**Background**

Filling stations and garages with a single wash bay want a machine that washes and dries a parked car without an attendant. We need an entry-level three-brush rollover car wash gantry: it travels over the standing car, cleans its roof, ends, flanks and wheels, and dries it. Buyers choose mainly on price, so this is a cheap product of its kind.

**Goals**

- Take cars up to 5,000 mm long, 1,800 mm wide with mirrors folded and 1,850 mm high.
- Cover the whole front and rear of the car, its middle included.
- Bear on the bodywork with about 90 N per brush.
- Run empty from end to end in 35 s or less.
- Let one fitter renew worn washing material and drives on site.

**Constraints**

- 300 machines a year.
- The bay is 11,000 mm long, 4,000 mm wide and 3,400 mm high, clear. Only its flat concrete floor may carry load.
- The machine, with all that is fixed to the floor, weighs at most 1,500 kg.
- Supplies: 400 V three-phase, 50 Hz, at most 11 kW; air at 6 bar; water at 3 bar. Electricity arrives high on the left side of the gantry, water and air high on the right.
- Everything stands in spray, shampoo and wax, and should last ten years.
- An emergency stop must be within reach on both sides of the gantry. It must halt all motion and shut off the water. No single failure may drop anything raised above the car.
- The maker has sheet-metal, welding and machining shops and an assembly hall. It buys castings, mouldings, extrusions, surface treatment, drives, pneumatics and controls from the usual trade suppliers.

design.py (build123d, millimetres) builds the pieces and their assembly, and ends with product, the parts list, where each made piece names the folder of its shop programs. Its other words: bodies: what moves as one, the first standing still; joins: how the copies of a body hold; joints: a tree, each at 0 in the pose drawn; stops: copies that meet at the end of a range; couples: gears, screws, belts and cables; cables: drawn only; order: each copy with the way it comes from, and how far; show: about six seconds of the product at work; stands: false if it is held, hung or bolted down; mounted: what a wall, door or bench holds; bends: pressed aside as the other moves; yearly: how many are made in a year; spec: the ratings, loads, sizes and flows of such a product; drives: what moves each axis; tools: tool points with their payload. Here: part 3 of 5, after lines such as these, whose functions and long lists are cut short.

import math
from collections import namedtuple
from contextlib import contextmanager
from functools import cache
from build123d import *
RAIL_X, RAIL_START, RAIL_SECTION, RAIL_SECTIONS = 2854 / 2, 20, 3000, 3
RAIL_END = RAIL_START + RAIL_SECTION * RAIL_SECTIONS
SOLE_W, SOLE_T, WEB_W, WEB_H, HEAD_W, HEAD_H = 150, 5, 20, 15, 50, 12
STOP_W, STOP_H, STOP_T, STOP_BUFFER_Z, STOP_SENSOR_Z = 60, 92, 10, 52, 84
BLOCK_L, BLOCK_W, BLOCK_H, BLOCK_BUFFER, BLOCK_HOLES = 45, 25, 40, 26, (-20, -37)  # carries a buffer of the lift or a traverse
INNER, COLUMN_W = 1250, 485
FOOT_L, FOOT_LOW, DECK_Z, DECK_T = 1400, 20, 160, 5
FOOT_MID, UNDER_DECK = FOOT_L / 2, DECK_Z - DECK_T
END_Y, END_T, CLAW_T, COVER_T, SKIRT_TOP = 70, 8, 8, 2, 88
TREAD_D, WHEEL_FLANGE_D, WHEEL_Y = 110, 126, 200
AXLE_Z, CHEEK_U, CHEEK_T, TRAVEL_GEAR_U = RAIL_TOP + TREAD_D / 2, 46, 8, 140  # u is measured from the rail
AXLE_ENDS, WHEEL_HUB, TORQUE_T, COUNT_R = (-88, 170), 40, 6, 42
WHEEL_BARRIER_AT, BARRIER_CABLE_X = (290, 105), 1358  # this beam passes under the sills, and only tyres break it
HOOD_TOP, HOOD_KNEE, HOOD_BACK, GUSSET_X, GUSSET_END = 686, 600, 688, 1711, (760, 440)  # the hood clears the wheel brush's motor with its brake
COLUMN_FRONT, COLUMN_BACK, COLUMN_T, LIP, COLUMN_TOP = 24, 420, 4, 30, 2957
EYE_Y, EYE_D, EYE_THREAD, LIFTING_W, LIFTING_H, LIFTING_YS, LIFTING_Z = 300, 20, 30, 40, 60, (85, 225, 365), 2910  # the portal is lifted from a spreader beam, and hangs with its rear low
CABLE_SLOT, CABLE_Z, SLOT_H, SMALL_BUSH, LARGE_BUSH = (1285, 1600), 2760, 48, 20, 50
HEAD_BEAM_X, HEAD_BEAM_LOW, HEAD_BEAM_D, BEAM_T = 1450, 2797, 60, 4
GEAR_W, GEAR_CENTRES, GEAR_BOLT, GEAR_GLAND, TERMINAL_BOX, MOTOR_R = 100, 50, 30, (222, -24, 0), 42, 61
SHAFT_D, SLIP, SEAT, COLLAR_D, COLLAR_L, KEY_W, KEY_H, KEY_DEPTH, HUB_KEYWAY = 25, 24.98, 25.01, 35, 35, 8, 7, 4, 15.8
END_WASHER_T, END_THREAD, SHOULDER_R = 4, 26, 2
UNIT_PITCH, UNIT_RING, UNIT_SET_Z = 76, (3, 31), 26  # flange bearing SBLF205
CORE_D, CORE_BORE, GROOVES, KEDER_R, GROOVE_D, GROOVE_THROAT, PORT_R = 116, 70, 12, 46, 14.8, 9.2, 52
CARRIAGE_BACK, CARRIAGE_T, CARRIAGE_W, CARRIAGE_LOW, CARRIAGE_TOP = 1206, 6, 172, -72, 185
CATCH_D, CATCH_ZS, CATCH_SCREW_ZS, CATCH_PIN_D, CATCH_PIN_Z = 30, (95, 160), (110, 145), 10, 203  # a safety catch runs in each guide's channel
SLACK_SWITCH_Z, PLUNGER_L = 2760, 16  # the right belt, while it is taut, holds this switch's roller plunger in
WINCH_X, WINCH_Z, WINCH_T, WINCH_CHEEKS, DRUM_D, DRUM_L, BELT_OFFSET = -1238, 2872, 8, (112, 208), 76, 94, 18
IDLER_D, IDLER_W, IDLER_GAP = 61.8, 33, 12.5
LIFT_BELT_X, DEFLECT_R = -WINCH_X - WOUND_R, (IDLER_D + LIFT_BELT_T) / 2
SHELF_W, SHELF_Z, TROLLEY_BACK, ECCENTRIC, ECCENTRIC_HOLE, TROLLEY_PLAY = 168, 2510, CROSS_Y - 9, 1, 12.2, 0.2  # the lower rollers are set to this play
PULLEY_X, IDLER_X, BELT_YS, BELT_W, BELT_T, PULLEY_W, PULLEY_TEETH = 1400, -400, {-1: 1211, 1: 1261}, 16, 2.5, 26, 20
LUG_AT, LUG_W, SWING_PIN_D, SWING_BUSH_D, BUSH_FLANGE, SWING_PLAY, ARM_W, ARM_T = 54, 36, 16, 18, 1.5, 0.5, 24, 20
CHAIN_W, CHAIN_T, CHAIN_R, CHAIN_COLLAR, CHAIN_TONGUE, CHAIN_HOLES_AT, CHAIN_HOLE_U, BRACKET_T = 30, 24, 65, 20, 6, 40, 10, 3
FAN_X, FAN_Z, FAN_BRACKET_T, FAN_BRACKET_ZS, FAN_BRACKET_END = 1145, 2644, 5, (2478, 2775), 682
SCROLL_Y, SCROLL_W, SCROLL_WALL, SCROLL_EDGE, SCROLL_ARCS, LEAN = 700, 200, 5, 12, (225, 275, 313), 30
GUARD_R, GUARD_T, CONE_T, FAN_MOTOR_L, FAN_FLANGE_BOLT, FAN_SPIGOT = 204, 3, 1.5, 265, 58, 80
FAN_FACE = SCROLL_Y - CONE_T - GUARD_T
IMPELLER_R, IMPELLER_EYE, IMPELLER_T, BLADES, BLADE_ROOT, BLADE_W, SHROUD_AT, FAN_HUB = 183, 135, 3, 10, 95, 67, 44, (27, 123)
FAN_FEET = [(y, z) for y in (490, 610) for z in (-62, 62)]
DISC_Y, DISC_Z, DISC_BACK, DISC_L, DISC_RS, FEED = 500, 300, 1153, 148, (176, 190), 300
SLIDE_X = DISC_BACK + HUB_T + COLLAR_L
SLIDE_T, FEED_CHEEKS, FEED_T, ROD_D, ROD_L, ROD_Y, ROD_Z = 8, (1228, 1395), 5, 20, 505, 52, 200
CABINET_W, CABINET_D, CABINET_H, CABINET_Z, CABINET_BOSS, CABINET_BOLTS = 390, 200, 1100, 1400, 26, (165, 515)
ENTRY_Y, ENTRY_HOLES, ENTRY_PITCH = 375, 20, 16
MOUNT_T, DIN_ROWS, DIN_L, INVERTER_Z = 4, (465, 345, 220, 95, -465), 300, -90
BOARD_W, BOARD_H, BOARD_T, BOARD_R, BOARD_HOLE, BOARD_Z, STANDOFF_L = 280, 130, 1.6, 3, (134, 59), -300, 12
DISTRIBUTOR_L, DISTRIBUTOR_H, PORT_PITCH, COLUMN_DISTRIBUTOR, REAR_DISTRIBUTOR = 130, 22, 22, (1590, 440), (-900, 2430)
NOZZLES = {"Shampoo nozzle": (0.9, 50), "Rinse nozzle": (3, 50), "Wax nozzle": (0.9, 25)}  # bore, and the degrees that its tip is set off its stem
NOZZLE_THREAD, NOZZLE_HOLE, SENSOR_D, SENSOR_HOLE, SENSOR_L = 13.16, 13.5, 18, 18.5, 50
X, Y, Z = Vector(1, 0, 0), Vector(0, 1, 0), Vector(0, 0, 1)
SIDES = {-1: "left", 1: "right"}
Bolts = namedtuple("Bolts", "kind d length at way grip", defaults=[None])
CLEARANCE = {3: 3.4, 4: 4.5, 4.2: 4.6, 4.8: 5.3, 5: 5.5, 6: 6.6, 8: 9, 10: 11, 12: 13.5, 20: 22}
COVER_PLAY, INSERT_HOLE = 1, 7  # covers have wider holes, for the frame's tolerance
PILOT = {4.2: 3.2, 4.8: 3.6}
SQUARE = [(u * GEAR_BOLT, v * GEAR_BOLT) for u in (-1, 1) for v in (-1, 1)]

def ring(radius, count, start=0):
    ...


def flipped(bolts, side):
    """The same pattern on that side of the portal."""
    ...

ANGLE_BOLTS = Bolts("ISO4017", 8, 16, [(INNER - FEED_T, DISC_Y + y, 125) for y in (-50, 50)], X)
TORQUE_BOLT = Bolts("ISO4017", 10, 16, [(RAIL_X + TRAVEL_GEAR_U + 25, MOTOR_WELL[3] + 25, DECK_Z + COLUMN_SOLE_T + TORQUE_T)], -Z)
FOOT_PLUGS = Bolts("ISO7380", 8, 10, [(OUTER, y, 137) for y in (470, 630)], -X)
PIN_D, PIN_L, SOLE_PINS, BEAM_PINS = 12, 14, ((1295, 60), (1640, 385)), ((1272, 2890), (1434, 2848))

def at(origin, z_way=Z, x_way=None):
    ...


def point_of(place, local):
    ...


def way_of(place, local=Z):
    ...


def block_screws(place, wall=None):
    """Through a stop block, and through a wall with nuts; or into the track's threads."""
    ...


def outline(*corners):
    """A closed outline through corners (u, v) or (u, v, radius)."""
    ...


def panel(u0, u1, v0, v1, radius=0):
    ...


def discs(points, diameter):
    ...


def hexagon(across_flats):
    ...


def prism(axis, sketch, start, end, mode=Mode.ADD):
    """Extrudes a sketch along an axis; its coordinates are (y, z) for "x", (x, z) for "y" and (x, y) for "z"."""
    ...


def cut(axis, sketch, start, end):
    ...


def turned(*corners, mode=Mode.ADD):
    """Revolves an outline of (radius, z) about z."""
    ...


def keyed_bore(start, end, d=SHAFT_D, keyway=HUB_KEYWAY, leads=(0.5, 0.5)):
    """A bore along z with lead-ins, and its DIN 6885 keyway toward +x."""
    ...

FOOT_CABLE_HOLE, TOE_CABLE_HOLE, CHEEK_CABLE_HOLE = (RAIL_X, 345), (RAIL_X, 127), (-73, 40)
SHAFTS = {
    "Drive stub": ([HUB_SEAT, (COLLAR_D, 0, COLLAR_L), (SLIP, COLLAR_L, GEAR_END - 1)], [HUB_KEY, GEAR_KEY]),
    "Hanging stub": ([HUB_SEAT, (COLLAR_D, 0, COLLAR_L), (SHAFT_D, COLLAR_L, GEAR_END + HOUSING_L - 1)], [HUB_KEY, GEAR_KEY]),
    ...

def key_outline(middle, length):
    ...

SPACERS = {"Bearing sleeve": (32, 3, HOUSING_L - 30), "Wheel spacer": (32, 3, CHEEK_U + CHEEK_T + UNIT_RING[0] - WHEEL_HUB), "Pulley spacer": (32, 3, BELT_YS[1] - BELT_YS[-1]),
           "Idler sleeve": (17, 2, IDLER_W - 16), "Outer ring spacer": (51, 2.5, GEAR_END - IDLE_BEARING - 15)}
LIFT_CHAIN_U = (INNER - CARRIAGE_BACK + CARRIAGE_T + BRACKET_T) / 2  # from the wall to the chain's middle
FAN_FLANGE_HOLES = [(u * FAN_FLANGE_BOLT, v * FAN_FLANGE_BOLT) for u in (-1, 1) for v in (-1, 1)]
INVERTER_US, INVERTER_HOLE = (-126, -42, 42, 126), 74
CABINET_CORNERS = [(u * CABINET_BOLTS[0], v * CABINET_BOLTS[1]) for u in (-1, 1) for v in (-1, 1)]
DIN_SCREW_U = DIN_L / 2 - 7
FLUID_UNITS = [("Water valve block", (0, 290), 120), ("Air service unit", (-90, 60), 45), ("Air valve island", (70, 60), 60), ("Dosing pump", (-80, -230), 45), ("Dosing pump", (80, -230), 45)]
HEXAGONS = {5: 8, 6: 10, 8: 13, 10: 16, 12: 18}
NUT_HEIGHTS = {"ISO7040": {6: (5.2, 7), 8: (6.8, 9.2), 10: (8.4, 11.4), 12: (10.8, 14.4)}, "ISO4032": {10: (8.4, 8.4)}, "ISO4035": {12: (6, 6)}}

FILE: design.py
def make_spring_pin():
    """ISO 8752, as it sits in its hole; its slit is left out"""
    r = PIN_D / 2 + 0.02
    with BuildPart() as pin:
        turned((3.5, 0), (r - 0.3, 0), (r, 1), (r, PIN_L - 1), (r - 0.3, PIN_L), (3.5, PIN_L))
    return pin.part


def make_safety_catch():
    """In the carriage's coordinates. The belt's sewn eye pulls on its pin and holds its jaws in; if the belt goes slack, they wedge in the guide's channel.
    So they do if the sprung wheel, which runs on the channel's floor, turns too fast."""
    fork = [BELT_OFFSET + s * 13.5 for s in SIDES]
    with BuildPart() as catch:
        prism("x", panel(-20, 20, *CATCH_ZS, 3), CARRIAGE_BACK, CARRIAGE_BACK + CATCH_D)
        prism("y", discs([(CARRIAGE_BACK + CATCH_D - 3, sum(CATCH_ZS) / 2)], 27), 15, 18)  # clear of the guide's screws and sensors
        prism("x", panel(fork[0] - 4, fork[1] + 4, CATCH_ZS[1] - 20, CATCH_PIN_Z + 12), CARRIAGE_BACK, CARRIAGE_BACK + 10)
        for y, s in zip(fork, SIDES):
            prism("y", panel(LIFT_BELT_X - 12, CARRIAGE_BACK + 10, CATCH_PIN_Z - 12, CATCH_PIN_Z + 12, 3), y, y + s * 4)
        prism("y", discs([(LIFT_BELT_X, CATCH_PIN_Z)], CATCH_PIN_D), *fork)
        cut("x", discs([(0, z) for z in CATCH_SCREW_ZS], 8), CARRIAGE_BACK, CARRIAGE_BACK + 20)
    return catch.part


def make_chain_end():
    """About the middle of its two screws, on z = 0; the chain leaves its collar toward -x, and the cables are tied to its tongue."""
    with BuildPart() as end:
        prism("x", panel(-CHAIN_W / 2, CHAIN_W / 2, 0, CHAIN_T, 2) - panel(3 - CHAIN_W / 2, CHAIN_W / 2 - 3, CHAIN_TONGUE, CHAIN_T - 3, 1), -CHAIN_HOLES_AT, CHAIN_COLLAR - CHAIN_HOLES_AT)
        prism("z", panel(-CHAIN_HOLES_AT, 2 * CHAIN_HOLE_U, 3 - CHAIN_W / 2, CHAIN_W / 2 - 3), 0, CHAIN_TONGUE)
        cut("z", discs([(s * CHAIN_HOLE_U, 0) for s in SIDES], 6), 0, CHAIN_TONGUE)
    return end.part


PORTS = [(k * PORT_PITCH, 0) for k in range(-2, 3)]


def make_distributor():
    """On two lugs, with five M12 sockets; its trunk cable leaves at one end."""
    half = DISTRIBUTOR_L / 2
    with BuildPart() as box:
        prism("z", panel(-half - 14, half + 14, -8, 8, 4), 0, 4)
        prism("z", panel(-half, half, -15, 15, 4), 0, DISTRIBUTOR_H)
        prism("z", discs(PORTS, 14), DISTRIBUTOR_H, DISTRIBUTOR_H + 10)
        cut("z", discs([(s * (half + 7), 0) for s in SIDES], CLEARANCE[4]), 0, 4)
    return box.part


def make_key(length):
    """DIN 6885 A, lying in its shaft's keyway."""
    with BuildPart() as key:
        prism("x", key_outline(0, length), SHAFT_D / 2 - KEY_DEPTH, SHAFT_D / 2 - KEY_DEPTH + KEY_H)
    return key.part


def make_ring(bore, outside, width):
    with BuildPart() as piece:
        turned((bore / 2, 0), (outside / 2, 0), (outside / 2, width), (bore / 2, width))
    return piece.part


def make_bearing_ring(bore, outside, width, inner):
    """A sealed ball bearing's ring; the balls and seals are drawn with the outer one."""
    land, (low, high) = {25: 16.8, 12: 8.55}[bore], (0.3 * width, 0.7 * width)
    with BuildPart() as piece:
        if inner:
            turned((bore / 2, 0), (land, 0), (land, low), (land - 1, low), (land - 1, high), (land, high), (land, width), (bore / 2, width))
        else:
            seal, rim, gap = 0.3, outside / 2 - 0.16 * (outside - bore) / 2 - 1, land + 0.05
            turned((outside / 2, 0), (rim, 0), (rim, seal), (gap, seal), (gap, low + 0.05), (gap - 1, low + 0.05), (gap - 1, high - 0.05), (gap, high - 0.05),
                   (gap, width - seal), (rim, width - seal), (rim, width), (outside / 2, width))
    return piece.part


def make_flange_bearing():
    """SBLF205: its screws lie along x."""
    with BuildPart() as housing:
        prism("z", outline((-58, 0, 9.5), (0, -44, 33), (58, 0, 9.5), (0, 44, 33)), 0, 11)
        prism("z", discs([(0, 0)], 55), 11, 20)
        turned((0, 0), (17, 0), (17, 6), (20, 6), (20, 15), (17, 15), (17, 20), (0, 20), mode=Mode.SUBTRACT)
        cut("z", discs([(-UNIT_PITCH / 2, 0), (UNIT_PITCH / 2, 0)], 9), 0, 11)
    return housing.part


def make_bearing_insert():
    with BuildPart() as insert:
        turned((12.5, UNIT_RING[0]), (16.95, UNIT_RING[0]), (16.95, 6.05), (19.95, 6.05), (19.95, 14.95), (16.95, 14.95), (16.95, UNIT_RING[1]), (12.5, UNIT_RING[1]))
        cut("x", discs([(0, UNIT_SET_Z)], 5), 0, 17)
    return insert.part


def make_set_screw(d, length):
    with BuildPart() as screw:
        turned((0, -length), (0.3 * d, -length), (d / 2, 0.2 * d - length), (d / 2, 0), (0, 0))
        cut("z", hexagon(d / 2), -0.4 * d, 0)
    return screw.part


def make_gearmotor(end):
    """Output along z, motor along +x. Both faces have four M8 holes."""
    half, worm = GEAR_W / 2, [(GEAR_CENTRES, 0)]
    with BuildPart() as case:
        flange = [(54, half), (54, half - 9), (44, half - 9), (44, 4), (57, 4)]
        turned((0, half), *flange, *[(r, -z) for r, z in flange[::-1]], (0, -half))
        prism("z", discs(SQUARE, 20), -half, half)
        prism("x", discs(worm, 54), -58, 70)
        revolve(Pos(0, GEAR_CENTRES) * outline((62, 0), (62, 38), (80, 40), (80, 46), (104, 46), (104, MOTOR_R - 2), (112, MOTOR_R - 2), (112, MOTOR_R), (end - 22, MOTOR_R),
                                                (end, MOTOR_R - 5, 10), (end, 0)), Axis((0, GEAR_CENTRES, 0), X))
        prism("y", panel(120, 205, -TERMINAL_BOX, TERMINAL_BOX, 7), -40, 20)
        prism("x", discs([GEAR_GLAND[1:]], 20), 205, GEAR_GLAND[0])
        turned((0, -half), (20, -half), (20, -10), (36, -10), (36, 10), (20, 10), (20, half), (0, half), mode=Mode.SUBTRACT)
        for s in SIDES:
            cut("z", discs(SQUARE, 8), s * half, s * (half - 18))
    return case.part


def make_gear_output():
    """The hollow shaft with its worm wheel."""
    with BuildPart() as output:
        half = [(19.95, GEAR_W / 2), (19.95, 9.95), (35.5, 9.95)]
        turned((0, GEAR_W / 2), *half, *[(r, -z) for r, z in half[::-1]], (0, -GEAR_W / 2))
        keyed_bore(-GEAR_W / 2, GEAR_W / 2, leads=(SHOULDER_R, SHOULDER_R))
    return output.part


FAN_FOOT, FAN_GLAND = INNER - FAN_BRACKET_T - FAN_X, (0, 125, -150)


def make_fan_motor(side):
    """A slim motor with feet and flange, cooled by the inlet air; z = 0 is the flange's face, y is up, and the feet lie toward the column."""
    feet = [(z, y - FAN_FACE) for y, z in FAN_FEET]
    with BuildPart() as motor:
        turned((0, -FAN_MOTOR_L), (69, -FAN_MOTOR_L, 8), (69, -12), (97, -12), (97, 0), (FAN_SPIGOT / 2, 0), (FAN_SPIGOT / 2, GUARD_T), (0, GUARD_T))
        prism("z", Sketch([Rot(0, 0, a) * panel(60, 78, -7, 7, 3) for a in (0, 180, 270)]), 25 - FAN_MOTOR_L, -40)
        prism("y", panel(-42, 42, -205, -95, 10), 50, 108)
        prism("y", discs([FAN_GLAND[::2]], 24), 108, FAN_GLAND[1])
        for v in (-1, 1):
            prism("z", outline((-side * 40, v * 25), (-side * FAN_FOOT, v * 46), (-side * FAN_FOOT, v * 78), (-side * 70, v * 78), (-side * 30, v * 55)), -228, -62)
        cut("x", discs(feet, 10), -side * FAN_FOOT, -side * (FAN_FOOT - 28))
        cut("z", discs(FAN_FLANGE_HOLES, CLEARANCE[8]), -12, 0)
        turned((0, -235), (17.55, -235), (17.55, -205), (40, -205), (40, -55), (17.55, -55), (17.55, GUARD_T), (0, GUARD_T), mode=Mode.SUBTRACT)
    return motor.part


def make_fan_rotor():
    end = FAN_HUB[1] - 1
    with BuildPart() as rotor:
        turned((0, -234), (17.5, -234), (17.5, -204.9), (39.5, -204.9), (39.5, -55.1), (17.5, -55.1), (17.5, FAN_HUB[0]), (13.99, FAN_HUB[0]), (13.99, end), (5, end), (5, end - 28), (0, end - 28))
        cut("x", key_outline(sum(FAN_HUB) / 2, 63), 14 - KEY_DEPTH, 14)
    return rotor.part


def make_wheel_brush():
    """A disc with rings of bristle tufts; z = 0 is its back."""
    back, tip = DISC_RS
    with BuildPart() as brush:
        turned((35, 0), (back - 4, 0), (back, 20), (tip, DISC_L, 8), (35, DISC_L))
        for r in (70, 108, 146):
            turned((r, 25), (r + 5, 25), (r + 9, DISC_L), (r + 4, DISC_L), mode=Mode.SUBTRACT)
        cut("z", discs(ring(PORT_R, 6), 6), 0, 18)
    return brush.part


CYLINDER_ROOM = (15, 15 + 20 + FEED)


def make_cylinder_barrel():
    """Bore 32; z = 0 is the shoulder behind its M30 x 1.5 nose."""
    near, far = CYLINDER_ROOM
    with BuildPart() as barrel:
        turned((6.05, -26), (15, -26), (15, 0), (19, 0), (19, near + 10), (17, near + 10), (17, far - 10), (19, far - 10), (19, far + 20), (0, far + 20), (0, far), (16, far), (16, near), (6.05, near))
    return barrel.part


def make_cylinder_rod():
    """Rod 12 with its M10 x 1.25 end and collar nut."""
    end, far = SLIDE_X - FEED_CHEEKS[0] - FEED_T, CYLINDER_ROOM[1]
    with BuildPart() as rod:
        turned((0, end - 17), (5, end - 17), (5, end), (9, end), (9, end + 5), (6, end + 5), (6, far - 20), (15.95, far - 20), (15.95, far), (0, far))
    return rod.part


def make_bush(bore, hole, length, flange):
    """Its flange lies on the wall, toward -z; pressed in, its bore closes by 0.08."""
    with BuildPart() as bush:
        turned((bore / 2, -BUSH_FLANGE), (flange / 2, -BUSH_FLANGE), (flange / 2, 0), (hole / 2 + 0.04, 0), (hole / 2 + 0.04, length), (bore / 2, length))
    return bush.part


def make_cable_bush(hole):
    """Its flange lies on the wall, toward -z; its lip keeps it in."""
    r = hole / 2
    with BuildPart() as bush:
        turned((r - 1.5, -1.5), (r + 2, -1.5), (r + 2, 0), (r + 0.3, 0), (r + 0.3, 8), (r + 0.7, 8), (r - 0.5, 10), (r - 1.5, 10))
    return bush.part


def make_insert_nut():
    """Knurled, for the scroll's wall; its flange lies on the inside, toward -z."""
    with BuildPart() as insert:
        turned((2.5, -1), (5.5, -1), (5.5, 0), (INSERT_HOLE / 2 + 0.04, 0), (INSERT_HOLE / 2 + 0.04, SCROLL_WALL), (2.5, SCROLL_WALL))
    return insert.part


def make_edge_guard():
    """A U profile, laid round a column's cable slot; about the slot's middle."""
    rim = lambda grow: panel(-(CABLE_SLOT[1] - CABLE_SLOT[0]) / 2 - grow, (CABLE_SLOT[1] - CABLE_SLOT[0]) / 2 + grow, -SLOT_H / 2 - grow, SLOT_H / 2 + grow, 12 + grow)
    with BuildPart() as guard:
        prism("y", rim(0), -COLUMN_T, 0)
        for start in (-COLUMN_T - 1.5, 0):
            prism("y", rim(5), start, start + 1.5)
        cut("y", rim(-1.5), -COLUMN_T - 1.5, 1.5)
    return guard.part


def make_belt_pulley():
    """AT10, 20 teeth, flanged."""
    half, tip = PULLEY_W / 2, IDLER_D / 2
    with BuildPart() as pulley:
        turned((0, -half), (34, -half), (34, 3 - half), (tip, 3 - half), (tip, half - 3), (34, half - 3), (34, half), (0, half))
        gap = outline((tip - 2.6, -2.5), (tip + 1, -4), (tip + 1, 4), (tip - 2.6, 2.5))
        cut("z", Sketch([Rot(0, 0, 360 * (k + 0.5) / PULLEY_TEETH) * gap for k in range(PULLEY_TEETH)]), 3 - half, half - 3)
        keyed_bore(-half, half)
    return pulley.part


def make_toothed_belt():
    """The back of the loop, between the centres of pulley and idler; its teeth are left out"""
    with BuildPart() as belt:
        with BuildSketch(Plane.XZ):
            SlotCenterToCenter(PULLEY_X - IDLER_X, IDLER_D + 2 * BELT_T)
            SlotCenterToCenter(PULLEY_X - IDLER_X, IDLER_D, mode=Mode.SUBTRACT)
        extrude(amount=BELT_W / 2, both=True)
    return belt.part


def make_stud_unit(d, height, thread, length):
    """A round buffer or magnet on z = 0, with its stud toward -z."""
    with BuildPart() as unit:
        turned((0, -length), (thread / 2, -length), (thread / 2, 0), (d / 2, 0), (d / 2, height, 1.5), (0, height))
    return unit.part


def make_sensor():
    """M18 x 1; z = 0 is its face, and the lead leaves toward -z."""
    with BuildPart() as sensor:
        turned((0, -SENSOR_L), (SENSOR_D / 2, -SENSOR_L), (SENSOR_D / 2, -1), (SENSOR_D / 2 - 1, 0), (0, 0))
    return sensor.part


def make_slack_switch():
    """A sensor's barrel with a plunger, drawn pushed in; the roller's axis lies along y."""
    with BuildPart() as switch:
        add(make_sensor())
        turned((0, 0), (6, 0), (6, PLUNGER_L - 5), (0, PLUNGER_L - 5))
        prism("y", discs([(0, PLUNGER_L - 7)], 14), -3, 3)
    return switch.part


NOZZLE_TAIL = 18


def make_nozzle(bore, tilt):
    """G1/4 with its stem along z; the tip is locked on its ball, tilted toward +x."""
    ball = 17
    tip = Pos(0, 0, ball) * Rot(0, tilt, 0)
    with BuildPart() as nozzle:
        turned((0, -NOZZLE_TAIL), (6, -NOZZLE_TAIL), (6, -12), (NOZZLE_THREAD / 2, -12), (NOZZLE_THREAD / 2, 0), (7, 0), (7, ball), (0, ball))
        prism("z", hexagon(17), 0, 7)
        with Locations((0, 0, ball)):
            Sphere(9)
        extrude(tip * discs([(0, 0)], 11), 18)
        cut("z", discs([(0, 0)], 5), -NOZZLE_TAIL, ball + 2)
        extrude(tip * discs([(0, 0)], bore), 18, mode=Mode.SUBTRACT)
        extrude(tip * Pos(0, 0, 16) * panel(-8, 8, -bore / 2 - 0.3, bore / 2 + 0.3), 2, mode=Mode.SUBTRACT)
    return nozzle.part


def make_gland():
    """M25 x 1.5, with its thread toward -z."""
    with BuildPart() as gland:
        turned((0, -10), (12.5, -10), (12.5, 0), (13, 0), (13, 14, 4), (0, 14))
        prism("z", hexagon(29), 0, 5)
        cut("z", discs([(0, 0)], 17), -10, 14)
    return gland.part


def make_eye_bolt():
    """DIN 580 M20."""
    with BuildPart() as eye:
        turned((0, -EYE_THREAD), (EYE_D / 2, -EYE_THREAD), (EYE_D / 2, 0), (20, 0), (20, 6), (11.5, 14.5), (0, 14.5))
        with Locations(Pos(0, 0, 35) * Rot(0, 90, 0)):
            Torus(28, 8)
    return eye.part


def make_stop_button():
    """22 mm, with its contact block behind the wall."""
    with BuildPart() as button:
        turned((0, -45), (11, -45), (11, 0), (15, 0), (15, 6), (10, 6), (10, 16), (20, 16), (20, 27, 7), (0, 30))
    return button.part


def make_hinge_leaf(on_door):
    """About its pin; the leaves lie toward +x, and the frame's leaf has a lug that stops the door at 90 degrees."""
    with BuildPart() as leaf:
        if on_door:
            prism("z", panel(2, 7, -21, -6), -26, 26)
            prism("z", outline((0, 0), (0, -5), (2, -8), (7, -8), (5, 0)), -8, 8)
            prism("z", discs([(0, 0)], 11), -8, 8)
            cut("z", discs([(0, 0)], 5.1), -8, 8)
            cut("x", discs([(-11, -17), (-11, 17)], CLEARANCE[4.2]), 2, 7)
        else:
            prism("z", panel(2, 7, 7, 29), -26, 26)
            for s in SIDES:
                prism("z", outline((0, 0), (5, 0), (7, 9), (2, 9), (0, 5)), s * 8.1, s * 26)
                prism("z", discs([(0, 0)], 11), s * 8.1, s * 26)
            prism("z", discs([(0, 0)], 5), -26, 26)
            prism("z", outline((3, 7), (3, 11), (-12, 11), (-12, -2), (-8, -2), (-8, 7)), -6, 6)
            cut("x", discs([(20, -17), (20, 17)], CLEARANCE[4]), 2, 7)
    return leaf.part


FILTER_W, FILTER_VS, FILTER_SCREWS = 125, (-320, 440), [(u * 68, v * 68) for u in (-1, 1) for v in (-1, 1)]
LID_SCREWS = [(u * (CABINET_W / 2 - 8), v) for u in (-1, 1) for v in (-400, 400)]
ENTRY_AT, ENTRY_US = COLUMN_BACK - COLUMN_T - ENTRY_Y + 25, [(k - (ENTRY_HOLES - 1) / 2) * ENTRY_PITCH for k in range(ENTRY_HOLES)]

def make_cabinet():
    """An enclosure maker's box, cut to the column's size; z = 0 is its back. The rubber membranes of its cable entries are left out"""
    w, h = CABINET_W / 2, CABINET_H / 2
    with BuildPart() as box:
        prism("z", panel(-w, w, -h, h, 4), 0, CABINET_D)
        cut("z", panel(1.5 - w, w - 1.5, 1.5 - h, h - 1.5, 2.5), 1.5, CABINET_D)
        prism("z", discs(CABINET_CORNERS, 20), 0, CABINET_BOSS)
        prism("z", discs(LID_SCREWS, 14), CABINET_D - 15, CABINET_D)
        for s in SIDES:
            prism("y", panel(-170, 170, ENTRY_AT - 14, ENTRY_AT + 14, 6), s * h, s * (h + 8))
            cut("y", discs([(u, ENTRY_AT) for u in ENTRY_US], 13), s * (h - 1.5), s * (h + 8))
        cut("z", discs(CABINET_CORNERS, 8), 0, CABINET_BOSS)
        cut("z", discs(LID_SCREWS, 6), CABINET_D - 15, CABINET_D)
    return box.part


def make_cabinet_lid():
    with BuildPart() as lid:
        prism("z", panel(-CABINET_W / 2 - 2, CABINET_W / 2 + 2, -CABINET_H / 2 - 2, CABINET_H / 2 + 2, 6), -10, 1.5)
        cut("z", panel(-CABINET_W / 2 - 0.5, CABINET_W / 2 + 0.5, -CABINET_H / 2 - 0.5, CABINET_H / 2 + 0.5, 4.5), -10, 0)
        cut("z", discs(LID_SCREWS, CLEARANCE[6]), 0, 1.5)
        for v in FILTER_VS:
            cut("z", panel(-FILTER_W / 2, FILTER_W / 2, v - FILTER_W / 2, v + FILTER_W / 2), 0, 1.5)
            cut("z", discs([(a, v + b) for a, b in FILTER_SCREWS], PILOT[4.2]), 0, 1.5)
        cut("z", discs([ISOLATOR_AT], 22.5), 0, 1.5)
        cut("z", discs([(ISOLATOR_AT[0], ISOLATOR_AT[1] + v) for _, v in HANDLE_SCREWS], PILOT[4.2]), 0, 1.5)
    return lid.part


def make_isolator_handle():
    """Stands on the lid at z = 0; its square shaft reaches back to the isolator."""
    with BuildPart() as handle:
        prism("z", panel(-32, 32, -32, 32, 5), 0, 5)
        prism("z", discs([(0, 0)], 36), 5, 14)
        prism("z", panel(-30, 30, -6, 6, 5), 14, 34)
        prism("z", panel(-3, 3, -3, 3), CABINET_BOSS + MOUNT_T + DIN_UNITS["Isolator"][2] - CABINET_D - 1.5, 0)
        cut("z", discs(HANDLE_SCREWS, CLEARANCE[4.2]), 0, 5)
    return handle.part


def make_filter(fan):
    """A louvred frame on z = 0; the fan stands behind it, in the lid's opening."""
    half = FILTER_W / 2
    with BuildPart() as unit:
        prism("z", panel(-half - 12, half + 12, -half - 12, half + 12, 5), 0, 5)
        for v in range(-49, 50, 14):
            cut("z", panel(6 - half, half - 6, v - 5, v + 5, 2), 0, 5)
        cut("z", discs(FILTER_SCREWS, CLEARANCE[4.2]), 0, 5)
        if fan:
            prism("z", panel(1 - half, half - 1, 1 - half, half - 1, 4) - discs([(0, 0)], FILTER_W - 8), -38, 0)
    return unit.part


def make_din_rail():
    """EN 60715, 35 x 7.5."""
    with BuildPart() as rail:
        prism("x", outline((-17.5, 7.5), (-17.5, 6.5), (-13.5, 6.5), (-13.5, 0), (13.5, 0), (13.5, 6.5), (17.5, 6.5), (17.5, 7.5), (12.5, 7.5), (12.5, 1), (-12.5, 1), (-12.5, 7.5)), -DIN_L / 2, DIN_L / 2)
        cut("z", discs([(-DIN_SCREW_U, 0), (DIN_SCREW_U, 0)], CLEARANCE[4]), 0, 1)
    return rail.part


# Units that clip on the rails: width, height, depth, grams, name
DIN_UNITS = {
    "Terminal row": (280, 100, 57, 1100, "row of 44 three-level spring terminals 2.5 mm2, five of 4 mm2 and end stops, for 35 mm rail"),
    "Isolator": (54, 82, 70, 250, "main switch 3-pole 400 V 40 A, for 35 mm rail"),
    "Residual current breaker": (72, 82, 70, 400, "residual current breaker 4-pole 40 A 30 mA type B, for 35 mm rail"),
    "Power supply": (50, 90, 110, 600, "power supply 230 V to 24 V 5 A, for 35 mm rail"),
    "Safety relay": (22, 90, 110, 200, "safety relay 24 V two-channel with manual reset and three 6 A contacts, for 35 mm rail"),
    "Power transducer": (22, 90, 100, 150, "motor power transducer 400 V 5 A to 0-10 V, for 35 mm rail"),
    "Supply fuse": (18, 82, 70, 120, "miniature circuit breaker 1-pole C 4 A, for 35 mm rail"),
    "Motor breaker": (45, 88, 78, 280, "motor circuit breaker 3-pole 400 V to 10 A, for 35 mm rail"),
    "Contactor": (45, 77, 88, 420, "safety contactor 3-pole 400 V 25 A with mirror contact, coil 24 V, for 35 mm rail"),
    "Starter": (22, 99, 114, 250, "hybrid reversing starter 400 V 9 A with overload trip, inputs 24 V, for 35 mm rail"),
}
DIN_LAYOUT = [["Terminal row"], ["Isolator", "Residual current breaker", "Supply fuse", "Power supply", "Safety relay", *["Power transducer"] * 3], ["Motor breaker"] * 6,
              [*["Contactor"] * 2, *["Starter"] * 6], ["Terminal row"]]


def din_middles(units):
    """Side by side, 1 apart, about the rail's middle."""
    widths = [DIN_UNITS[unit][0] + 1 for unit in units]
    return [sum(widths[:k]) + (width - sum(widths)) / 2 for k, width in enumerate(widths)]


ISOLATOR_AT, HANDLE_SCREWS = (din_middles(DIN_LAYOUT[1])[0], DIN_ROWS[1]), [(0, -25), (0, 25)]


def make_din_unit(name):
    """z = 0 is the rail's foot; its spring catches hook under the rail's lips."""
    width, height, depth = DIN_UNITS[name][:3]
    half = [(17.5, 6.5), (16.9, 6.5), (17.5, 3), (height / 2, 3), (height / 2, 0.65 * depth), (height / 4, 0.65 * depth), (height / 4, depth)]
    with BuildPart() as unit:
        prism("x", outline((17.5, 7.5), *half, *[(-v, z) for v, z in half[::-1]], (-17.5, 7.5)), -width / 2, width / 2)
    return unit.part


def make_inverter():
    with BuildPart() as inverter:
        prism("z", panel(-36, 36, -INVERTER_HOLE - 8, INVERTER_HOLE + 8, 3), 0, 4)
        prism("z", panel(-36, 36, -64, 64, 3), 4, 135)
        cut("z", panel(-24, 24, 15, 45, 2), 133, 135)
        cut("z", discs([(0, -INVERTER_HOLE), (0, INVERTER_HOLE)], CLEARANCE[4]), 0, 4)
    return inverter.part


def make_standoff():
    with BuildPart() as post:
        prism("z", hexagon(5.5), 0, STANDOFF_L)
        prism("z", discs([(0, 0)], 3), -5, 0)
        cut("z", discs([(0, 0)], 3), STANDOFF_L - 7, STANDOFF_L)
    return post.part


def make_fluid_unit(name, heads, d, height):
    """A block on two lugs, with its solenoids, bowl or pump head standing on it."""
    half = next(h for n, _, h in FLUID_UNITS if n == name)
    with BuildPart() as unit:
        prism("z", panel(-half - 10, half + 10, -12, 12, 4), 0, 5)
        prism("z", panel(10 - half, half - 10, -30, 30, 4), 0, 60)
        prism("y", discs([((k - (heads - 1) / 2) * (2 * half - 20) / heads, 32) for k in range(heads)], d), 0, height)
        cut("z", discs([(-half, 0), (half, 0)], CLEARANCE[4.8]), 0, 5)
    return unit.part


CAN_H = 320


def make_can():
    with BuildPart() as can:
        prism("z", panel(-92, 92, -108, 108, 25), 0, CAN_H - 25)
        prism("z", discs([(0, 55)], 60), CAN_H - 25, CAN_H)
        prism("x", outline((-80, CAN_H - 25), (-80, CAN_H, 10), (10, CAN_H, 10), (10, CAN_H - 25), (0, CAN_H - 25), (0, CAN_H - 9), (-70, CAN_H - 9), (-70, CAN_H - 25)), -12, 12)
        cut("z", panel(-90, 90, -106, 106, 23), 2, CAN_H - 27)
        cut("z", discs([(0, 55)], 10), CAN_H - 27, CAN_H)
    return can.part


# ---------------------------------------------------------------- bill of materials

GREY, ZINC, DARK, ORANGE, SILVER, BLACK = "#a9adb2 paint", "zinc steel", "#6c6f75 paint", "#ff6a00 paint", "#d9d7d0 paint", "black plastic"
S235, S355, SHEET, STAINLESS, ALUMINIUM = "mild steel S235", "structural steel S355", "galvanised steel DX51D", "stainless steel 304", "aluminium 6061-T6"
MADE = [
    (S235, ZINC, "Rail sole, Rail web, Rail head, End stop, Claw, Track beam, Track bar, Track end, Lift guide, Trolley, Swing plate, Swing lug, Swing cross, Tow arm, Chain bracket, "
                 "Winch bracket, Winch cheek, Deflector bracket, Feed guide, Guide angle, Feed plate, Counting disc, Right torque arm, Left torque arm, Lifting bar"),
    (S235, GREY, "Right foot, Left foot, Wheel cheek, Sensor plate, Foot end, Gusset, Right column, Left column, Column sole, Column rib, Column cap, Roof, Right outrigger, Left outrigger, "
                 "Root bar, Outrigger stay, Carriage, Right fan bracket, Left fan bracket, Right brace, Left brace"),
    (S235, DARK, "Head beam"),
    (S355, DARK, "Crossmember"),
    (SHEET, GREY, "Right toe cover, Left toe cover, Skirt, Hood"),
    (SHEET, ORANGE, "Right door, Left door, Head panel"),
    (SHEET, "#26282a paint", "Soffit, Cable tray, Inlet plate"),
    (SHEET, ZINC, "Mounting plate"),
    ("steel C45", ZINC, "Travel wheel, Plain wheel"),
    ("alloy steel 42CrMo4", "nickel", "Hanging stub, Pulley shaft"),
    (STAINLESS, "stainless steel", "Drive stub, Idle stub, Short idler spacer, Long idler spacer, Wheel axle, Winch shaft, End washer, Feed rod, Inlet guard, Dosing panel, Can shelf, " + ", ".join(SPACERS)),
    (ALUMINIUM, "aluminium", "Idle hub, Winch drum, Belt idler, Idler post, Drive pad, Traverse clamp, Belt driver, Stop block, Impeller hub"),
    (ALUMINIUM, "#1c1c1c paint", "Brush hub, Core cap"),
    (ALUMINIUM, GREY, "Hanger housing, Idle housing"),
    ("aluminium 6063-T6", "#1c1c1c paint", "Top core, Side core"),
    ("aluminium 5052-H32", "aluminium", "Impeller disc, Impeller shroud, Impeller blade, Inlet cone"),
    ("aluminium 5052-H32", "#85888e paint", "Outlet face, Outlet cheek, Scroll cover"),
    ("HDPE", "#85888e plastic", "Scroll"),
    ("acetal (POM)", BLACK, "Lift roller, Floating roller, Trolley roller"),
    ("PVC", BLACK, "Top keder, Side keder"),
    ("foam", "#ff6a00 plastic", "Comb, Band comb"),
    ("FR4", "green", "Control board"),
]
PIECES = {name: {"folder": name.lower().replace(" ", "_"), "material": material, "finish": finish} for material, finish, names in MADE for name in names.split(", ")}


def thread(male, d, pitch, start, end):
    return {"male": male, "d": d, "pitch": pitch, "from": list(start), "to": list(end)}


def buy(piece, name, grams=None, finish=None, material=None, threads=None):
    PIECES[piece] = {key: value for key, value in dict(bought=name, grams=grams, finish=finish, material=material, threads=threads).items() if value}


# Gearmotors: what they drive, kW, ratio, grams, and where the motor ends
GEARMOTORS = {"Travel": (0.25, 30, 10000, 320), "Lift": (0.55, 30, 13000, 340), "Brush": (0.75, 15, 14000, 350), "Traverse": (0.18, 30, 9000, 320), "Disc": (0.25, 10, 9500, 305)}
MOTOR_RPM, WORM_EFFICIENCY = 1400, {10: 0.85, 15: 0.82, 30: 0.72}
for use, (kw, ratio, grams, *_) in GEARMOTORS.items():
    label = f"worm gear motor size 50, {ratio}:1, hollow shaft 25, 400 V {kw} kW {MOTOR_RPM} rpm, smooth body {2 * MOTOR_R}, IP65, with spring brake" + (" and encoder" if use == "Traverse" else "")
    buy(f"{use} gearmotor", label, grams, SILVER, "aluminium", [thread(False, 8, 1.25, (u, v, s * GEAR_W / 2), (u, v, s * (GEAR_W / 2 - 18))) for u, v in SQUARE for s in SIDES])
    buy(f"{use} output", label, 1100, "steel", "steel")
for s, side in SIDES.items():
    label = f"air-over induction motor made to order, flange, feet {side}, shaft 28, 400 V 3 kW 2900 rpm, IP65"
    buy(f"{side.title()} fan motor", label, 16000, DARK, "aluminium", [thread(False, 10, 1.5, (-s * FAN_FOOT, z, y - FAN_FACE), (-s * (FAN_FOOT - 28), z, y - FAN_FACE)) for y, z in FAN_FEET])
    buy(f"{side.title()} fan rotor", label, 6500, "steel", "steel", [thread(False, 10, 1.5, (0, 0, FAN_HUB[1] - 1), (0, 0, FAN_HUB[1] - 29))])
for length in (18, 32, 63):
    buy(f"Key {length}", f"parallel key DIN 6885 A 8 x 7 x {length}", finish="steel", material="steel")
for number in (6205, 6001):
    buy(f"Inner ring {number}", f"BEARING {number}")
    buy(f"Outer ring {number}", f"BEARING {number}")
buy("Flange bearing", "flange bearing unit SBLF205, sealed, with set screws", 280, "#30363c paint", "cast iron")
buy("Bearing insert", "flange bearing unit SBLF205, sealed, with set screws", 120, "steel", "steel", [thread(False, 5, 0.8, (17, 0, UNIT_SET_Z), (12.5, 0, UNIT_SET_Z))])
SET_SCREWS = {"Set screw M5x5": (5, 5), "Set screw M6x8": (6, 8)}
for piece in SET_SCREWS:
    buy(piece, piece.replace("Set screw", "ISO4026"), finish="stainless steel")
buy("Lift roller pin", "shoulder screw ISO 7379 12 x 30 M10, A2", 50, "stainless steel", STAINLESS, [thread(True, 10, 1.5, (0, 0, 0), (0, 0, -16))])
buy("Trolley roller pin", "shoulder screw ISO 7379 16 x 30 M12, A2", 100, "stainless steel", STAINLESS, [thread(True, 12, 1.75, (0, 0, 0), (0, 0, -18))])
buy("Eccentric roller pin", "eccentric shoulder screw 16 x 30 M12, offset 1, A2", 100, "stainless steel", STAINLESS, [thread(True, 12, 1.75, (ECCENTRIC, 0, 0), (ECCENTRIC, 0, -18))])
buy("Swing pin", "shoulder screw ISO 7379 16 x 16 M12, A2", 75, "stainless steel", STAINLESS, [thread(True, 12, 1.75, (0, 0, 0), (0, 0, -18))])
buy("Swing bush", "flanged self-lubricating polymer bush 16 x 18 x 10", 2, BLACK, "acetal (POM)")
buy("Swing spring", "polyurethane rubber buffer 32 x 57, 93 Shore A, 500 N/mm, stud M8", 65, "#b8401e plastic", "rubber", [thread(True, 8, 1.25, (0, 0, 0), (0, 0, -8))])
buy("Spring pin", "spring pin ISO 8752 12 x 14, stainless", 8, "stainless steel", "stainless spring steel 301")
for piece, extra in (("Safety catch", " and slack switch 24 V, IP67"), ("Plain safety catch", "")):
    buy(piece, "safety catch for a 44 channel, 150 kg, trips on a slack belt and at 0.4 m/s, with belt pin" + extra, 650, ZINC, "steel",
        [thread(False, 8, 1.25, (CARRIAGE_BACK, 0, z), (CARRIAGE_BACK + 20, 0, z)) for z in CATCH_SCREW_ZS])
buy("Chain end", "end bracket with strain relief and two M6 inserts, sold with its energy chain 30 x 24, R 65", 25, BLACK, "PA6-GF30",
    [thread(False, 6, 1, (s * CHAIN_HOLE_U, 0, 0), (s * CHAIN_HOLE_U, 0, CHAIN_TONGUE)) for s in SIDES])
buy("Distributor", "passive sensor distributor 24 V, five M12 sockets, IP68", 140, "#e8c020 plastic", "PA6")
buy("Wheel brush", "disc wheel brush 380, polypropylene bristles, 6 x M6", 3200, "#0c0c0c plastic", "PP", [thread(False, 6, 1, (u, v, 0), (u, v, 18)) for u, v in ring(PORT_R, 6)])
CYLINDER = "round air cylinder 32 x 300, stainless, 6 bar, with cushions and flow controls"
buy("Cylinder barrel", CYLINDER, 640, "stainless steel", STAINLESS, [thread(True, 30, 1.5, (0, 0, 0), (0, 0, -26))])
buy("Cylinder rod", CYLINDER, 400, "stainless steel", STAINLESS, [thread(True, 10, 1.25, (0, 0, SLIDE_X - FEED_CHEEKS[0] - FEED_T), (0, 0, SLIDE_X - FEED_CHEEKS[0] - FEED_T - 17))])
buy("Rod nut", "ISO4032 M10x1.25", finish="stainless steel")
buy("Cylinder nut", "lock nut M30 x 1.5, A2", 28, "stainless steel", STAINLESS, [thread(False, 30, 1.5, (0, 0, 0), (0, 0, 8))])
buy("Washer M12", "ISO7089 M12", finish="stainless steel")
buy("Insert nut", "knurled press-in insert M5 with flange, for plastics", 1, "brass", "brass", [thread(False, 5, 0.8, (0, 0, -1), (0, 0, SCROLL_WALL))])
buy("Guide bush", "flanged self-lubricating polymer bush 20 x 23 x 15, for wet running", 3, BLACK, "acetal (POM)")
buy("Small cable bush", "rubber grommet for a 20 hole", 1, "black rubber", "rubber EPDM")
buy("Large cable bush", "rubber grommet for a 50 hole", 4, "black rubber", "rubber EPDM")
buy("Edge guard", "rubber edge protection grommet strip for sheet 4, 700 long", 25, "black rubber", "rubber EPDM")
buy("Belt pulley", "toothed pulley AT10, 20 teeth, for a belt 16 wide, bore 25 keyed", 170, "aluminium", "aluminium")
buy("Toothed belt", "toothed belt 16 AT10, 3800 long, steel cords", 380, BLACK, "TPU")
buy("Buffer", "rubber buffer 25 x 20, stud M8", 25, "black rubber", "rubber EPDM", [thread(True, 8, 1.25, (0, 0, 0), (0, 0, -8))])
buy("Rail buffer", "rubber buffer 30 x 30, 70 Shore A, stud M8", 40, "black rubber", "rubber EPDM", [thread(True, 8, 1.25, (0, 0, 0), (0, 0, -8))])
buy("Door magnet", "magnetic door catch, pot magnet 20 with stud M6", 50, "chrome", "steel", [thread(True, 6, 1, (0, 0, 0), (0, 0, -12))])
for piece, label in (("Proximity sensor", "inductive proximity sensor M18 x 1, 24 V PNP, range 8, IP68"), ("Light barrier", "through-beam light barrier head M18 x 1, 24 V, IP68"),
                     ("End sensor", "photoelectric sensor M18 x 1 with background suppression, set to 150, 24 V PNP, IP69K"),
                     ("Tilt switch", "all-round tilt sensor M18 x 1, opens at 6 degrees, 24 V PNP, IP69K"),
                     ("Slack switch", "limit switch M18 x 1 with roller plunger, stroke 10, 5 N, make contact 24 V, IP67")):
    buy(piece, label, 60, "chrome", "brass", [thread(True, SENSOR_D, 1, (0, 0, -1), (0, 0, -SENSOR_L))])
buy("Sensor nut", "lock nut M18 x 1", 7, "chrome", "brass", [thread(False, SENSOR_D, 1, (0, 0, 0), (0, 0, 4))])
for piece, (bore, _) in NOZZLES.items():
    buy(piece, f"flat spray nozzle on a locking ball joint, bore {bore}, G1/4 with push-in socket", 12, "#1438d8 plastic", "PP", [thread(True, NOZZLE_THREAD, 1.337, (0, 0, 0), (0, 0, -12))])
buy("Nozzle nut", "lock nut G1/4", 5, "chrome", "brass", [thread(False, NOZZLE_THREAD, 1.337, (0, 0, 0), (0, 0, 5))])
buy("Gland", "cable gland M25 x 1.5 with strain relief clamp", 20, BLACK, "PA6", [thread(True, 25, 1.5, (0, 0, 0), (0, 0, -10))])
buy("Gland nut", "lock nut M25 x 1.5", 5, BLACK, "PA6", [thread(False, 25, 1.5, (0, 0, 0), (0, 0, 6))])
buy("Eye bolt", "lifting eye bolt DIN 580 M20, 1200 kg, 860 kg at a slant", 450, ZINC, "steel", [thread(True, EYE_D, 2.5, (0, 0, 0), (0, 0, -EYE_THREAD))])
buy("Stop button", "emergency stop button 22 mm, two break contacts, 24 V, IP67", 70, "#c81e1e plastic", "PA6", [thread(True, 22, 1.5, (0, 0, 0), (0, 0, -20))])
buy("Button nut", "ring nut M22 x 1.5", 4, BLACK, "PA6", [thread(False, 22, 1.5, (0, 0, 0), (0, 0, 6))])
buy("Frame leaf", "polyamide hinge 50 x 52 with a 90 degree stop", 20, BLACK, "PA6-GF30")
buy("Door leaf", "polyamide hinge 50 x 52 with a 90 degree stop", 10, BLACK, "PA6-GF30")
buy("Cabinet", "steel enclosure 390 x 1100 x 200, IP55", 12500, "#d5d7d2 paint", "steel",
    [thread(False, 8, 1.25, (u, v, 0), (u, v, CABINET_BOSS)) for u, v in CABINET_CORNERS] + [thread(False, 6, 1, (u, v, CABINET_D), (u, v, CABINET_D - 15)) for u, v in LID_SCREWS])
buy("Cabinet lid", "enclosure lid 390 x 1100 with seal", 5400, "#d5d7d2 paint", "steel")
buy("Isolator handle", "door coupling handle with shaft 6 x 6, red, lockable, IP65", 110, "#c81e1e plastic", "PA6")
buy("Filter fan", "filter fan 120 mm, 24 V 5 W, 100 m3/h, IP55", 450, "#c8cac6 plastic", "ABS")
buy("Outlet filter", "outlet filter 150 x 150, IP55", 120, "#c8cac6 plastic", "ABS")
buy("Mounting rail", "mounting rail EN 60715 35 x 7.5 x 300", 100, ZINC, "steel")
for piece, (*_, grams, label) in DIN_UNITS.items():
    buy(piece, label, grams, {"Safety relay": "#e8c020 plastic", "Terminal row": "#8a8f94 plastic"}.get(piece, "#e4e4e0 plastic"), "PA6")
buy("Inverter", "frequency inverter 400 V 0.75 kW with RS-485, encoder input and brake output", 900, "#2c3238 plastic", "PC")
buy("Standoff", "hexagon standoff M3 x 12, male and female", 2, "brass", "brass", [thread(True, 3, 0.5, (0, 0, 0), (0, 0, -5)), thread(False, 3, 0.5, (0, 0, STANDOFF_L), (0, 0, STANDOFF_L - 7))])
buy("Water valve block", "block of four solenoid valves 24 V 4.8 W, with pressure switch, two injectors, non-return valves and drip stops", 2600, "brass", "brass")
buy("Air service unit", "air filter, regulator and dump valve 24 V, 6 bar", 600, "#2a4a8a plastic", "PA6")
buy("Air valve island", "island of three 5/2 air valves 24 V 1 W, with a one-way regulator for the feeds' push", 450, "aluminium", "aluminium")
buy("Dosing pump", "air-driven piston dosing pump, adjustable stroke", 500, "#d8d8d0 plastic", "PP")
buy("Chemical can", "chemical can 11 L", 550, "#eeeee6 plastic", "HDPE")


# ---------------------------------------------------------------- assembly

PLACES, BODIES, JOINS, JOINTS, STOPS, COUPLES, DRIVES, ORDER = {}, {"rails": []}, [], [], [], [], [], []
BENCH, SCREWS, NUTS = [ORDER], {}, {}
HERE = Location()


def turned_round(side, y_middle):
    """Where a piece that is symmetric about y_middle lies on that side."""
    return HERE if side > 0 else Pos(0, 2 * y_middle) * Rot(0, 0, 180)


def numbers(vector):
    return [round(v, 3) + 0.0 for v in Vector(vector)]


def copy_of(piece, place, body):
    PLACES.setdefault(piece, []).append(place)
    BODIES.setdefault(body, []).append(name := f"{piece}-{len(PLACES[piece])}")
    return name


def step(names, way=None, travel=100, **words):
    """A step of assembly; way is where the copies come from, or a list of moves from their place outward."""
    if isinstance(way, list) and len(way) == 1:
        way, travel = way[0].normalized(), round(way[0].length, 1)
    move = {"path": [numbers(v) for v in way]} if isinstance(way, list) else {} if way is None else {"from": numbers(way), "travel": travel}
    BENCH[-1].append({"put": names, **move, **words})


def fit(piece, place=HERE, way=None, travel=100, body="portal", weld=(), **words):
    name = copy_of(piece, place, body)
    step([name], way, travel, **words)
    JOINS.extend([name, other, "weld"] for other in weld)
    return name


@contextmanager
def group(name, way=None, travel=100):
    """What is fitted inside is built aside first, and then put in as one."""
    BENCH.append([])
    yield
    steps = BENCH.pop()
    BENCH[-1].append({"group": name, "steps": steps})
    step([f"@{name}"], way, travel)


def nut_piece(kind, d):
    piece = {"ISO7040": "Lock nut", "ISO4035": "Jam nut", "ISO4032": "Nut"}[kind] + f" M{d}"
    PIECES[piece], NUTS[piece] = {"bought": f"{kind} M{d}", "finish": "stainless steel"}, (HEXAGONS[d], d, *NUT_HEIGHTS[kind][d])
    return piece


def fasten(bolts, body="portal", place=HERE, room=2, singly=False, ways_out=((), ())):
    """Screws, and their lock nuts, in a pattern that is given in the coordinates of place; room is how far off they are brought up, and ways_out lead each on from there."""
    size = f"{bolts.d}x{bolts.length}" if bolts.kind == "TAPPING" else f"M{bolts.d}x{bolts.length}"
    piece = {"ISO4017": "Hex bolt", "ISO4762": "Cap screw", "ISO7380": "Button screw", "ISO7045": "Pan screw", "ISO10642": "Countersunk screw", "TAPPING": "Tapping screw"}[bolts.kind] + " " + size
    PIECES[piece], SCREWS[piece] = {"bought": f"{bolts.kind} {size}", "finish": "stainless steel"}, bolts[:3]
    way, points = way_of(place, bolts.way), [point_of(place, p) for p in bolts.at]
    for lot in [[p] for p in points] if singly else [points]:
        step([copy_of(piece, at(p, -way), body) for p in lot], [-way * (bolts.length + (2 if bolts.grip else room)), *ways_out[0]])
        if bolts.grip:
            step([copy_of(nut_piece("ISO7040", bolts.d), at(p + way * bolts.grip, way), body) for p in lot], [way * (bolts.length - bolts.grip + room), *ways_out[1]])


def hinge(name, on, place, **words):
    JOINTS.append({"name": name, "type": "hinge", "on": on, "moves": name, "at": numbers(place.position), "axis": numbers(way_of(place)), **words})


def slide(name, on, moves, point, axis, ends, stops, **words):
    JOINTS.append({"name": name, "type": "slide", "on": on, "moves": moves, "at": numbers(point), "axis": numbers(axis), "range": list(ends), **words})
    STOPS.extend({"joint": name, "at": end, "between": pair} for end, pair in zip(ends, stops))


def fit_shaft(piece, place, body, keys=None):
    """Starts a group with a shaft and its keys."""
    name = fit(piece, place, body=body)
    for middle, length in keys or SHAFTS[piece][1]:
        fit(f"Key {length}", place * Pos(0, 0, middle), way_of(place, X), 10, body)
    return name


def fit_end(place, z, sign, body, washer="End washer"):
    """A washer and a screw close what is stacked on a shaft."""
    name = fit(washer, place * at((0, 0, z), Z * sign), way_of(place) * sign, 10, body)
    fasten(Bolts("ISO4017", 10, 25, [(0, 0, z + sign * END_WASHER_T)], Z * -sign), body, place)
    return name


GLANDS = {}


def fit_gearmotor(name, use, place, worm_side, way, on, turns):
    """Slides a gearmotor onto a keyed shaft; place has z along the shaft, x along the key and the motor, and its origin in the case's middle."""
    place = place * Rot(0 if way_of(place, Y).dot(worm_side) > 0 else 180, 0, 0)
    pair = [copy_of(f"{use} gearmotor", place, on), copy_of(f"{use} output", place, turns)]
    step(pair, way, 180)
    GLANDS[name] = (on, point_of(place, GEAR_GLAND), way_of(place, X))
    return pair


def gear_drive(joint, pair, use, radius=None):
    """What a gearmotor gives at its shaft, or at this radius, where an inverter feeds it and limits its peak."""
    kw, ratio = GEARMOTORS[use][:2]
    rpm = MOTOR_RPM / ratio
    torque = 9550 * kw / rpm * WORM_EFFICIENCY[ratio]
    rated, overload, speed = (1000 * torque / radius, 1.5, rpm * math.pi * radius / 30) if radius else (torque, 2, 6 * rpm)
    DRIVES.append({"joint": joint, "by": pair, "rated": int(rated), "peak": int(overload * rated), "speed": int(speed), "brake": True})


def gear_screws(z, sign, length, body, place):
    fasten(Bolts("ISO4762", 8, length, [(u, v, z) for u, v in SQUARE], Z * sign), body, place)


def fit_bearing(number, place, way, outer_body, inner_body, housing, travel=60):
    outer, inner = copy_of(f"Outer ring {number}", place, outer_body), copy_of(f"Inner ring {number}", place, inner_body)
    step([outer, inner], way, travel)
    JOINS.append([outer, housing, "press"])
    return inner


def fit_set_screw(piece, place, body):
    """Its tip bears on a shaft along place's z, from +x."""
    fit(piece, place * at((SLIP / 2 + SET_SCREWS[piece][1], 0, 0), X), way_of(place, X), 12, body)


def fit_flange_bearing(place, turns):
    step([copy_of("Flange bearing", place, "portal"), copy_of("Bearing insert", place, turns)], way_of(place), 150)
    fit_set_screw("Set screw M5x5", place * Pos(0, 0, UNIT_SET_Z), turns)


def flange_screws(place):
    fasten(Bolts("ISO4017", 8, 20, [(s * UNIT_PITCH / 2, 0, 11) for s in SIDES], -Z), place=place)


LEADS = {}


def fit_sensor(name, face, way, stand, wall, room=2, nut_from=None, piece="Proximity sensor", body="portal"):
    """Comes from behind a wall, and is locked between two nuts with its face so far proud."""
    face = Vector(face)
    fit("Sensor nut", at(face - way * stand, way), nut_from or way, 20, body)
    fit(piece, at(face, way), -way, stand + wall + room, body)
    fit("Sensor nut", at(face - way * (stand + wall), -way), -way, SENSOR_L - stand - wall + room, body)
    LEADS[name] = (face - way * SENSOR_L, -way)


def fit_stud(name, bolt, body="portal", place=HERE):
    fasten(bolt, body, place)
    LEADS[name] = (point_of(place, Vector(bolt.at[0]) + bolt.way * bolt.length), way_of(place, bolt.way))


def fit_nozzle(kind, name, point, way, toward, wall, travel=NOZZLE_TAIL):
    """way is that of its stem, and toward the side that its tip is set to."""
    fit(f"{kind} nozzle", at(point, way, toward), way, NOZZLE_TAIL + 2)
    fit("Nozzle nut", at(Vector(point) - way * wall, -way), -way, travel)
    LEADS[name] = (Vector(point) - way * NOZZLE_TAIL, -way)


def fit_pins(points, way, *plates):
    """Spring pins, driven in at these points of the far plate's far face."""
    for point in points:
        pin = fit("Spring pin", at(point, way), way, PIN_L + 4)
        JOINS.extend([pin, plate, "press"] for plate in plates)


CHAIN_ENDS = {}


def fit_chain_end(name, place, wall, body="portal"):
    """Screwed to a wall from behind; place is on the wall's face."""
    fit("Chain end", place, way_of(place), 10, body)
    fasten(Bolts("ISO7380", 6, 8, [(s * CHAIN_HOLE_U, 0, -wall) for s in SIDES], Z), body, place)
    CHAIN_ENDS[name] = place * Pos(-CHAIN_HOLES_AT, 0, CHAIN_T / 2 + 1)


def fit_chain_bracket(name, corner, body):
    """corner is that of the angle; the chain hangs down from it."""
    with group(f"{name} chain bracket", X, 30):
        fit("Chain bracket", corner, body=body)
        fit_chain_end(name, at(point_of(corner, (LIFT_CHAIN_U, 0, 0)), Y, Z), BRACKET_T, body)


DISTRIBUTORS = {}


def fit_distributor(name, place, screws):
    fit("Distributor", place, way_of(place), 20)
    fasten(screws)
    DISTRIBUTORS[name] = place


def fit_bush(size, point, way, wall):
    JOINS.append([fit(f"{size} cable bush", at(point, way), -way, 12), wall, "press"])


def fit_roller(name, piece, pin, place, length, plate, nut, on, way):
    """A grooved roller on a shoulder screw; place stands on the plate."""
    axis, offset = way_of(place), ECCENTRIC * (pin == "Eccentric roller pin")
    wheel = fit(piece, place * Pos(0, 0, length / 2), way, 60, name)
    fit(pin, place, axis, length + 22, on)
    fit(nut_piece(*nut), place * at((offset, 0, -plate), -Z), -axis, 14, on)
    hinge(name, on, place * Pos(0, 0, length / 2))
    return wheel


def fit_stop_block(place, wall=None, room=2):
    with group(f"stop {len(PLACES.get('Stop block', [])) + 1}", way_of(place), 20):
        fit("Stop block", place)
        buffer = fit("Buffer", place * at((0, 0, BLOCK_BUFFER), X), way_of(place, X), 12)
    fasten(block_screws(place, wall), room=room)
    return buffer


def build_idler(name, place, way, travel):
    with group(name, way, travel):
        wheel = fit("Belt idler", place, body=name)
        fit_bearing(6001, place * Pos(0, 0, -IDLER_W / 2), -way_of(place), name, "portal", wheel, 12)
        fit("Idler sleeve", place * Pos(0, 0, 8 - IDLER_W / 2), way_of(place), 30)
        fit_bearing(6001, place * Pos(0, 0, IDLER_W / 2 - 8), way_of(place), name, "portal", wheel, 12)
    hinge(name, "portal", place)
    return wheel


def build_rail(s):
    """Sole, web and head are clamped to a straight bed and stitch welded, 50 in every 250, on alternate sides."""
    heads = []
    for k in range(RAIL_SECTIONS):
        place = Pos(s * RAIL_X, RAIL_START + k * RAIL_SECTION)
        with group(f"{SIDES[s]} rail {k + 1}", Z, 120):
            sole = fit("Rail sole", place, body="rails")
            web = fit("Rail web", place * Pos(0, 0, SOLE_T), Z, body="rails", weld=[sole])
            heads.append(fit("Rail head", place * Pos(0, 0, SOLE_T + WEB_H), Z, body="rails", weld=[web]))
            if k in (0, RAIL_SECTIONS - 1):
                end = Pos(s * RAIL_X, RAIL_END if k else RAIL_START) * Rot(0, 0, 180 if k else 0)
                fit("End stop", end, way_of(end, -Y), body="rails", weld=[heads[-1], web])
                RAIL_BUFFERS[s, k > 0] = fit("Rail buffer", end * at((0, 0, STOP_BUFFER_Z), Y), way_of(end, Y), 12, "rails")
    return heads[0]


def build_wheel(s, y, rail):
    name, out = f"{SIDES[s]} {'front' if y < FOOT_MID else 'rear'} wheel", X * s
    place = at((s * RAIL_X, y, AXLE_Z), out, Z)
    seats = [place * at((0, 0, k * (CHEEK_U + CHEEK_T)), Z * k, Y) for k in SIDES]
    with group(name, -Z, 400):
        fit_shaft("Wheel axle", place, name, SHAFTS["Wheel axle"][1][:1])
        wheel = fit("Travel wheel" if s < 0 else "Plain wheel", place, -out, 150, name)
        for seat in seats:
            fit("Wheel spacer", seat * Pos(0, 0, WHEEL_HUB - CHEEK_U - CHEEK_T), way_of(seat), 170, name)
            fit_flange_bearing(seat, name)
        if y < FOOT_MID:
            fit("Key 63", place * Pos(0, 0, SHAFTS["Wheel axle"][1][1][0]), Z, 10, name)
        elif s < 0:
            fit_end(place, AXLE_ENDS[1], 1, name, "Counting disc")
    for seat in seats:
        flange_screws(seat)
    hinge(name, "portal", place)
    COUPLES.append({"follows": name, "drive": "travel", "friction": True, "between": [wheel, rail]})


def fit_travel_drive(s):
    """Comes through the door and down the well, and slides onto the front axle."""
    side, out = SIDES[s], X * s
    place = at((s * RAIL_X, WHEEL_Y, AXLE_Z), out, Z)
    with group(f"{side} travel drive", [out * (AXLE_ENDS[1] - TRAVEL_GEAR_U + GEAR_W / 2 + 2), Z * 155, -out * 60, -Y * 450]):
        fit(f"{side.title()} torque arm")
        pair = fit_gearmotor(f"{side} travel", "Travel", place * Pos(0, 0, TRAVEL_GEAR_U), Y, -out, "portal", f"{side} front wheel")
        gear_screws(TRAVEL_GEAR_U + GEAR_W / 2 + TORQUE_T, -1, 20, "portal", place)
    fasten(flipped(TORQUE_BOLT, s))
    gear_drive("travel", pair, "Travel", TREAD_D / 2)


def build_foot(s, rail):
    side = SIDES[s]
    with group(f"{side} foot weldment"):
        deck = fit(f"{side.title()} foot")
        for rear, y in enumerate((WHEEL_Y, FOOT_L - WHEEL_Y)):
            end_y = FOOT_L - END_Y - END_T / 2 if rear else END_Y + END_T / 2
            FOOT_ENDS[s, rear] = fit("Foot end", Pos(s * RAIL_X, end_y) * Rot(0, 0, 90 - 90 * s), -Z, 150, weld=[deck])
            cheeks = [fit("Wheel cheek", Pos(s * RAIL_X + k * (CHEEK_U + CHEEK_T / 2), y, AXLE_Z) * Rot(0, 0, 180 * rear), -Z, 150, weld=[deck, FOOT_ENDS[s, rear]]) for k in SIDES]
        if s < 0:
            fit("Sensor plate", Pos(-RAIL_X - TRAVEL_GEAR_U - GEAR_W / 2 - TORQUE_T / 2, FOOT_L - WHEEL_Y, AXLE_Z), -Z, 150, weld=[deck])
        fit("Gusset", Pos(s * (GUSSET_X + BEAM_T / 2) - BEAM_T / 2), Z, weld=[deck])
    for size, (x, y) in (("Large", FOOT_CABLE_HOLE), ("Small", TOE_CABLE_HOLE), ("Small", (BARRIER_CABLE_X, WHEEL_BARRIER_AT[0]))):
        fit_bush(size, (s * x, y, DECK_Z), -Z, deck)
    fit_bush("Small", (s * (RAIL_X + CHEEK_U + CHEEK_T), FOOT_L - WHEEL_Y - CHEEK_CABLE_HOLE[0], AXLE_Z + CHEEK_CABLE_HOLE[1]), X * -s, cheeks[s > 0])
    fit_sensor(f"{side} front end", (s * RAIL_X, END_Y - 10, STOP_SENSOR_Z), -Y, 10, END_T, piece="End sensor")
    fit_sensor(f"{side} rear end", (s * RAIL_X, FOOT_L - END_Y + 10, STOP_SENSOR_Z), Y, 10, END_T, piece="End sensor")
    fit_sensor(f"{side} wheel barrier", (s * (INNER - 6), *WHEEL_BARRIER_AT), X * -s, 6, DECK_T, piece="Light barrier")
    fit("Guide angle", Pos(0, DISC_Y) * Rot(0, 0, 90 - 90 * s), X * -s, 20)
    for bolts in (ANGLE_BOLTS, FOOT_PLUGS):
        fasten(flipped(bolts, s))
    for y in (WHEEL_Y, FOOT_L - WHEEL_Y):
        build_wheel(s, y, rail)
    if s < 0:
        face = AXLE_ENDS[1] + END_WASHER_T + 4
        fit_sensor("travel count", (-RAIL_X - face, FOOT_L - WHEEL_Y, AXLE_Z + COUNT_R), X, TRAVEL_GEAR_U + GEAR_W / 2 - face, TORQUE_T, nut_from=[-Y * 110, -Z * 150])
    return deck
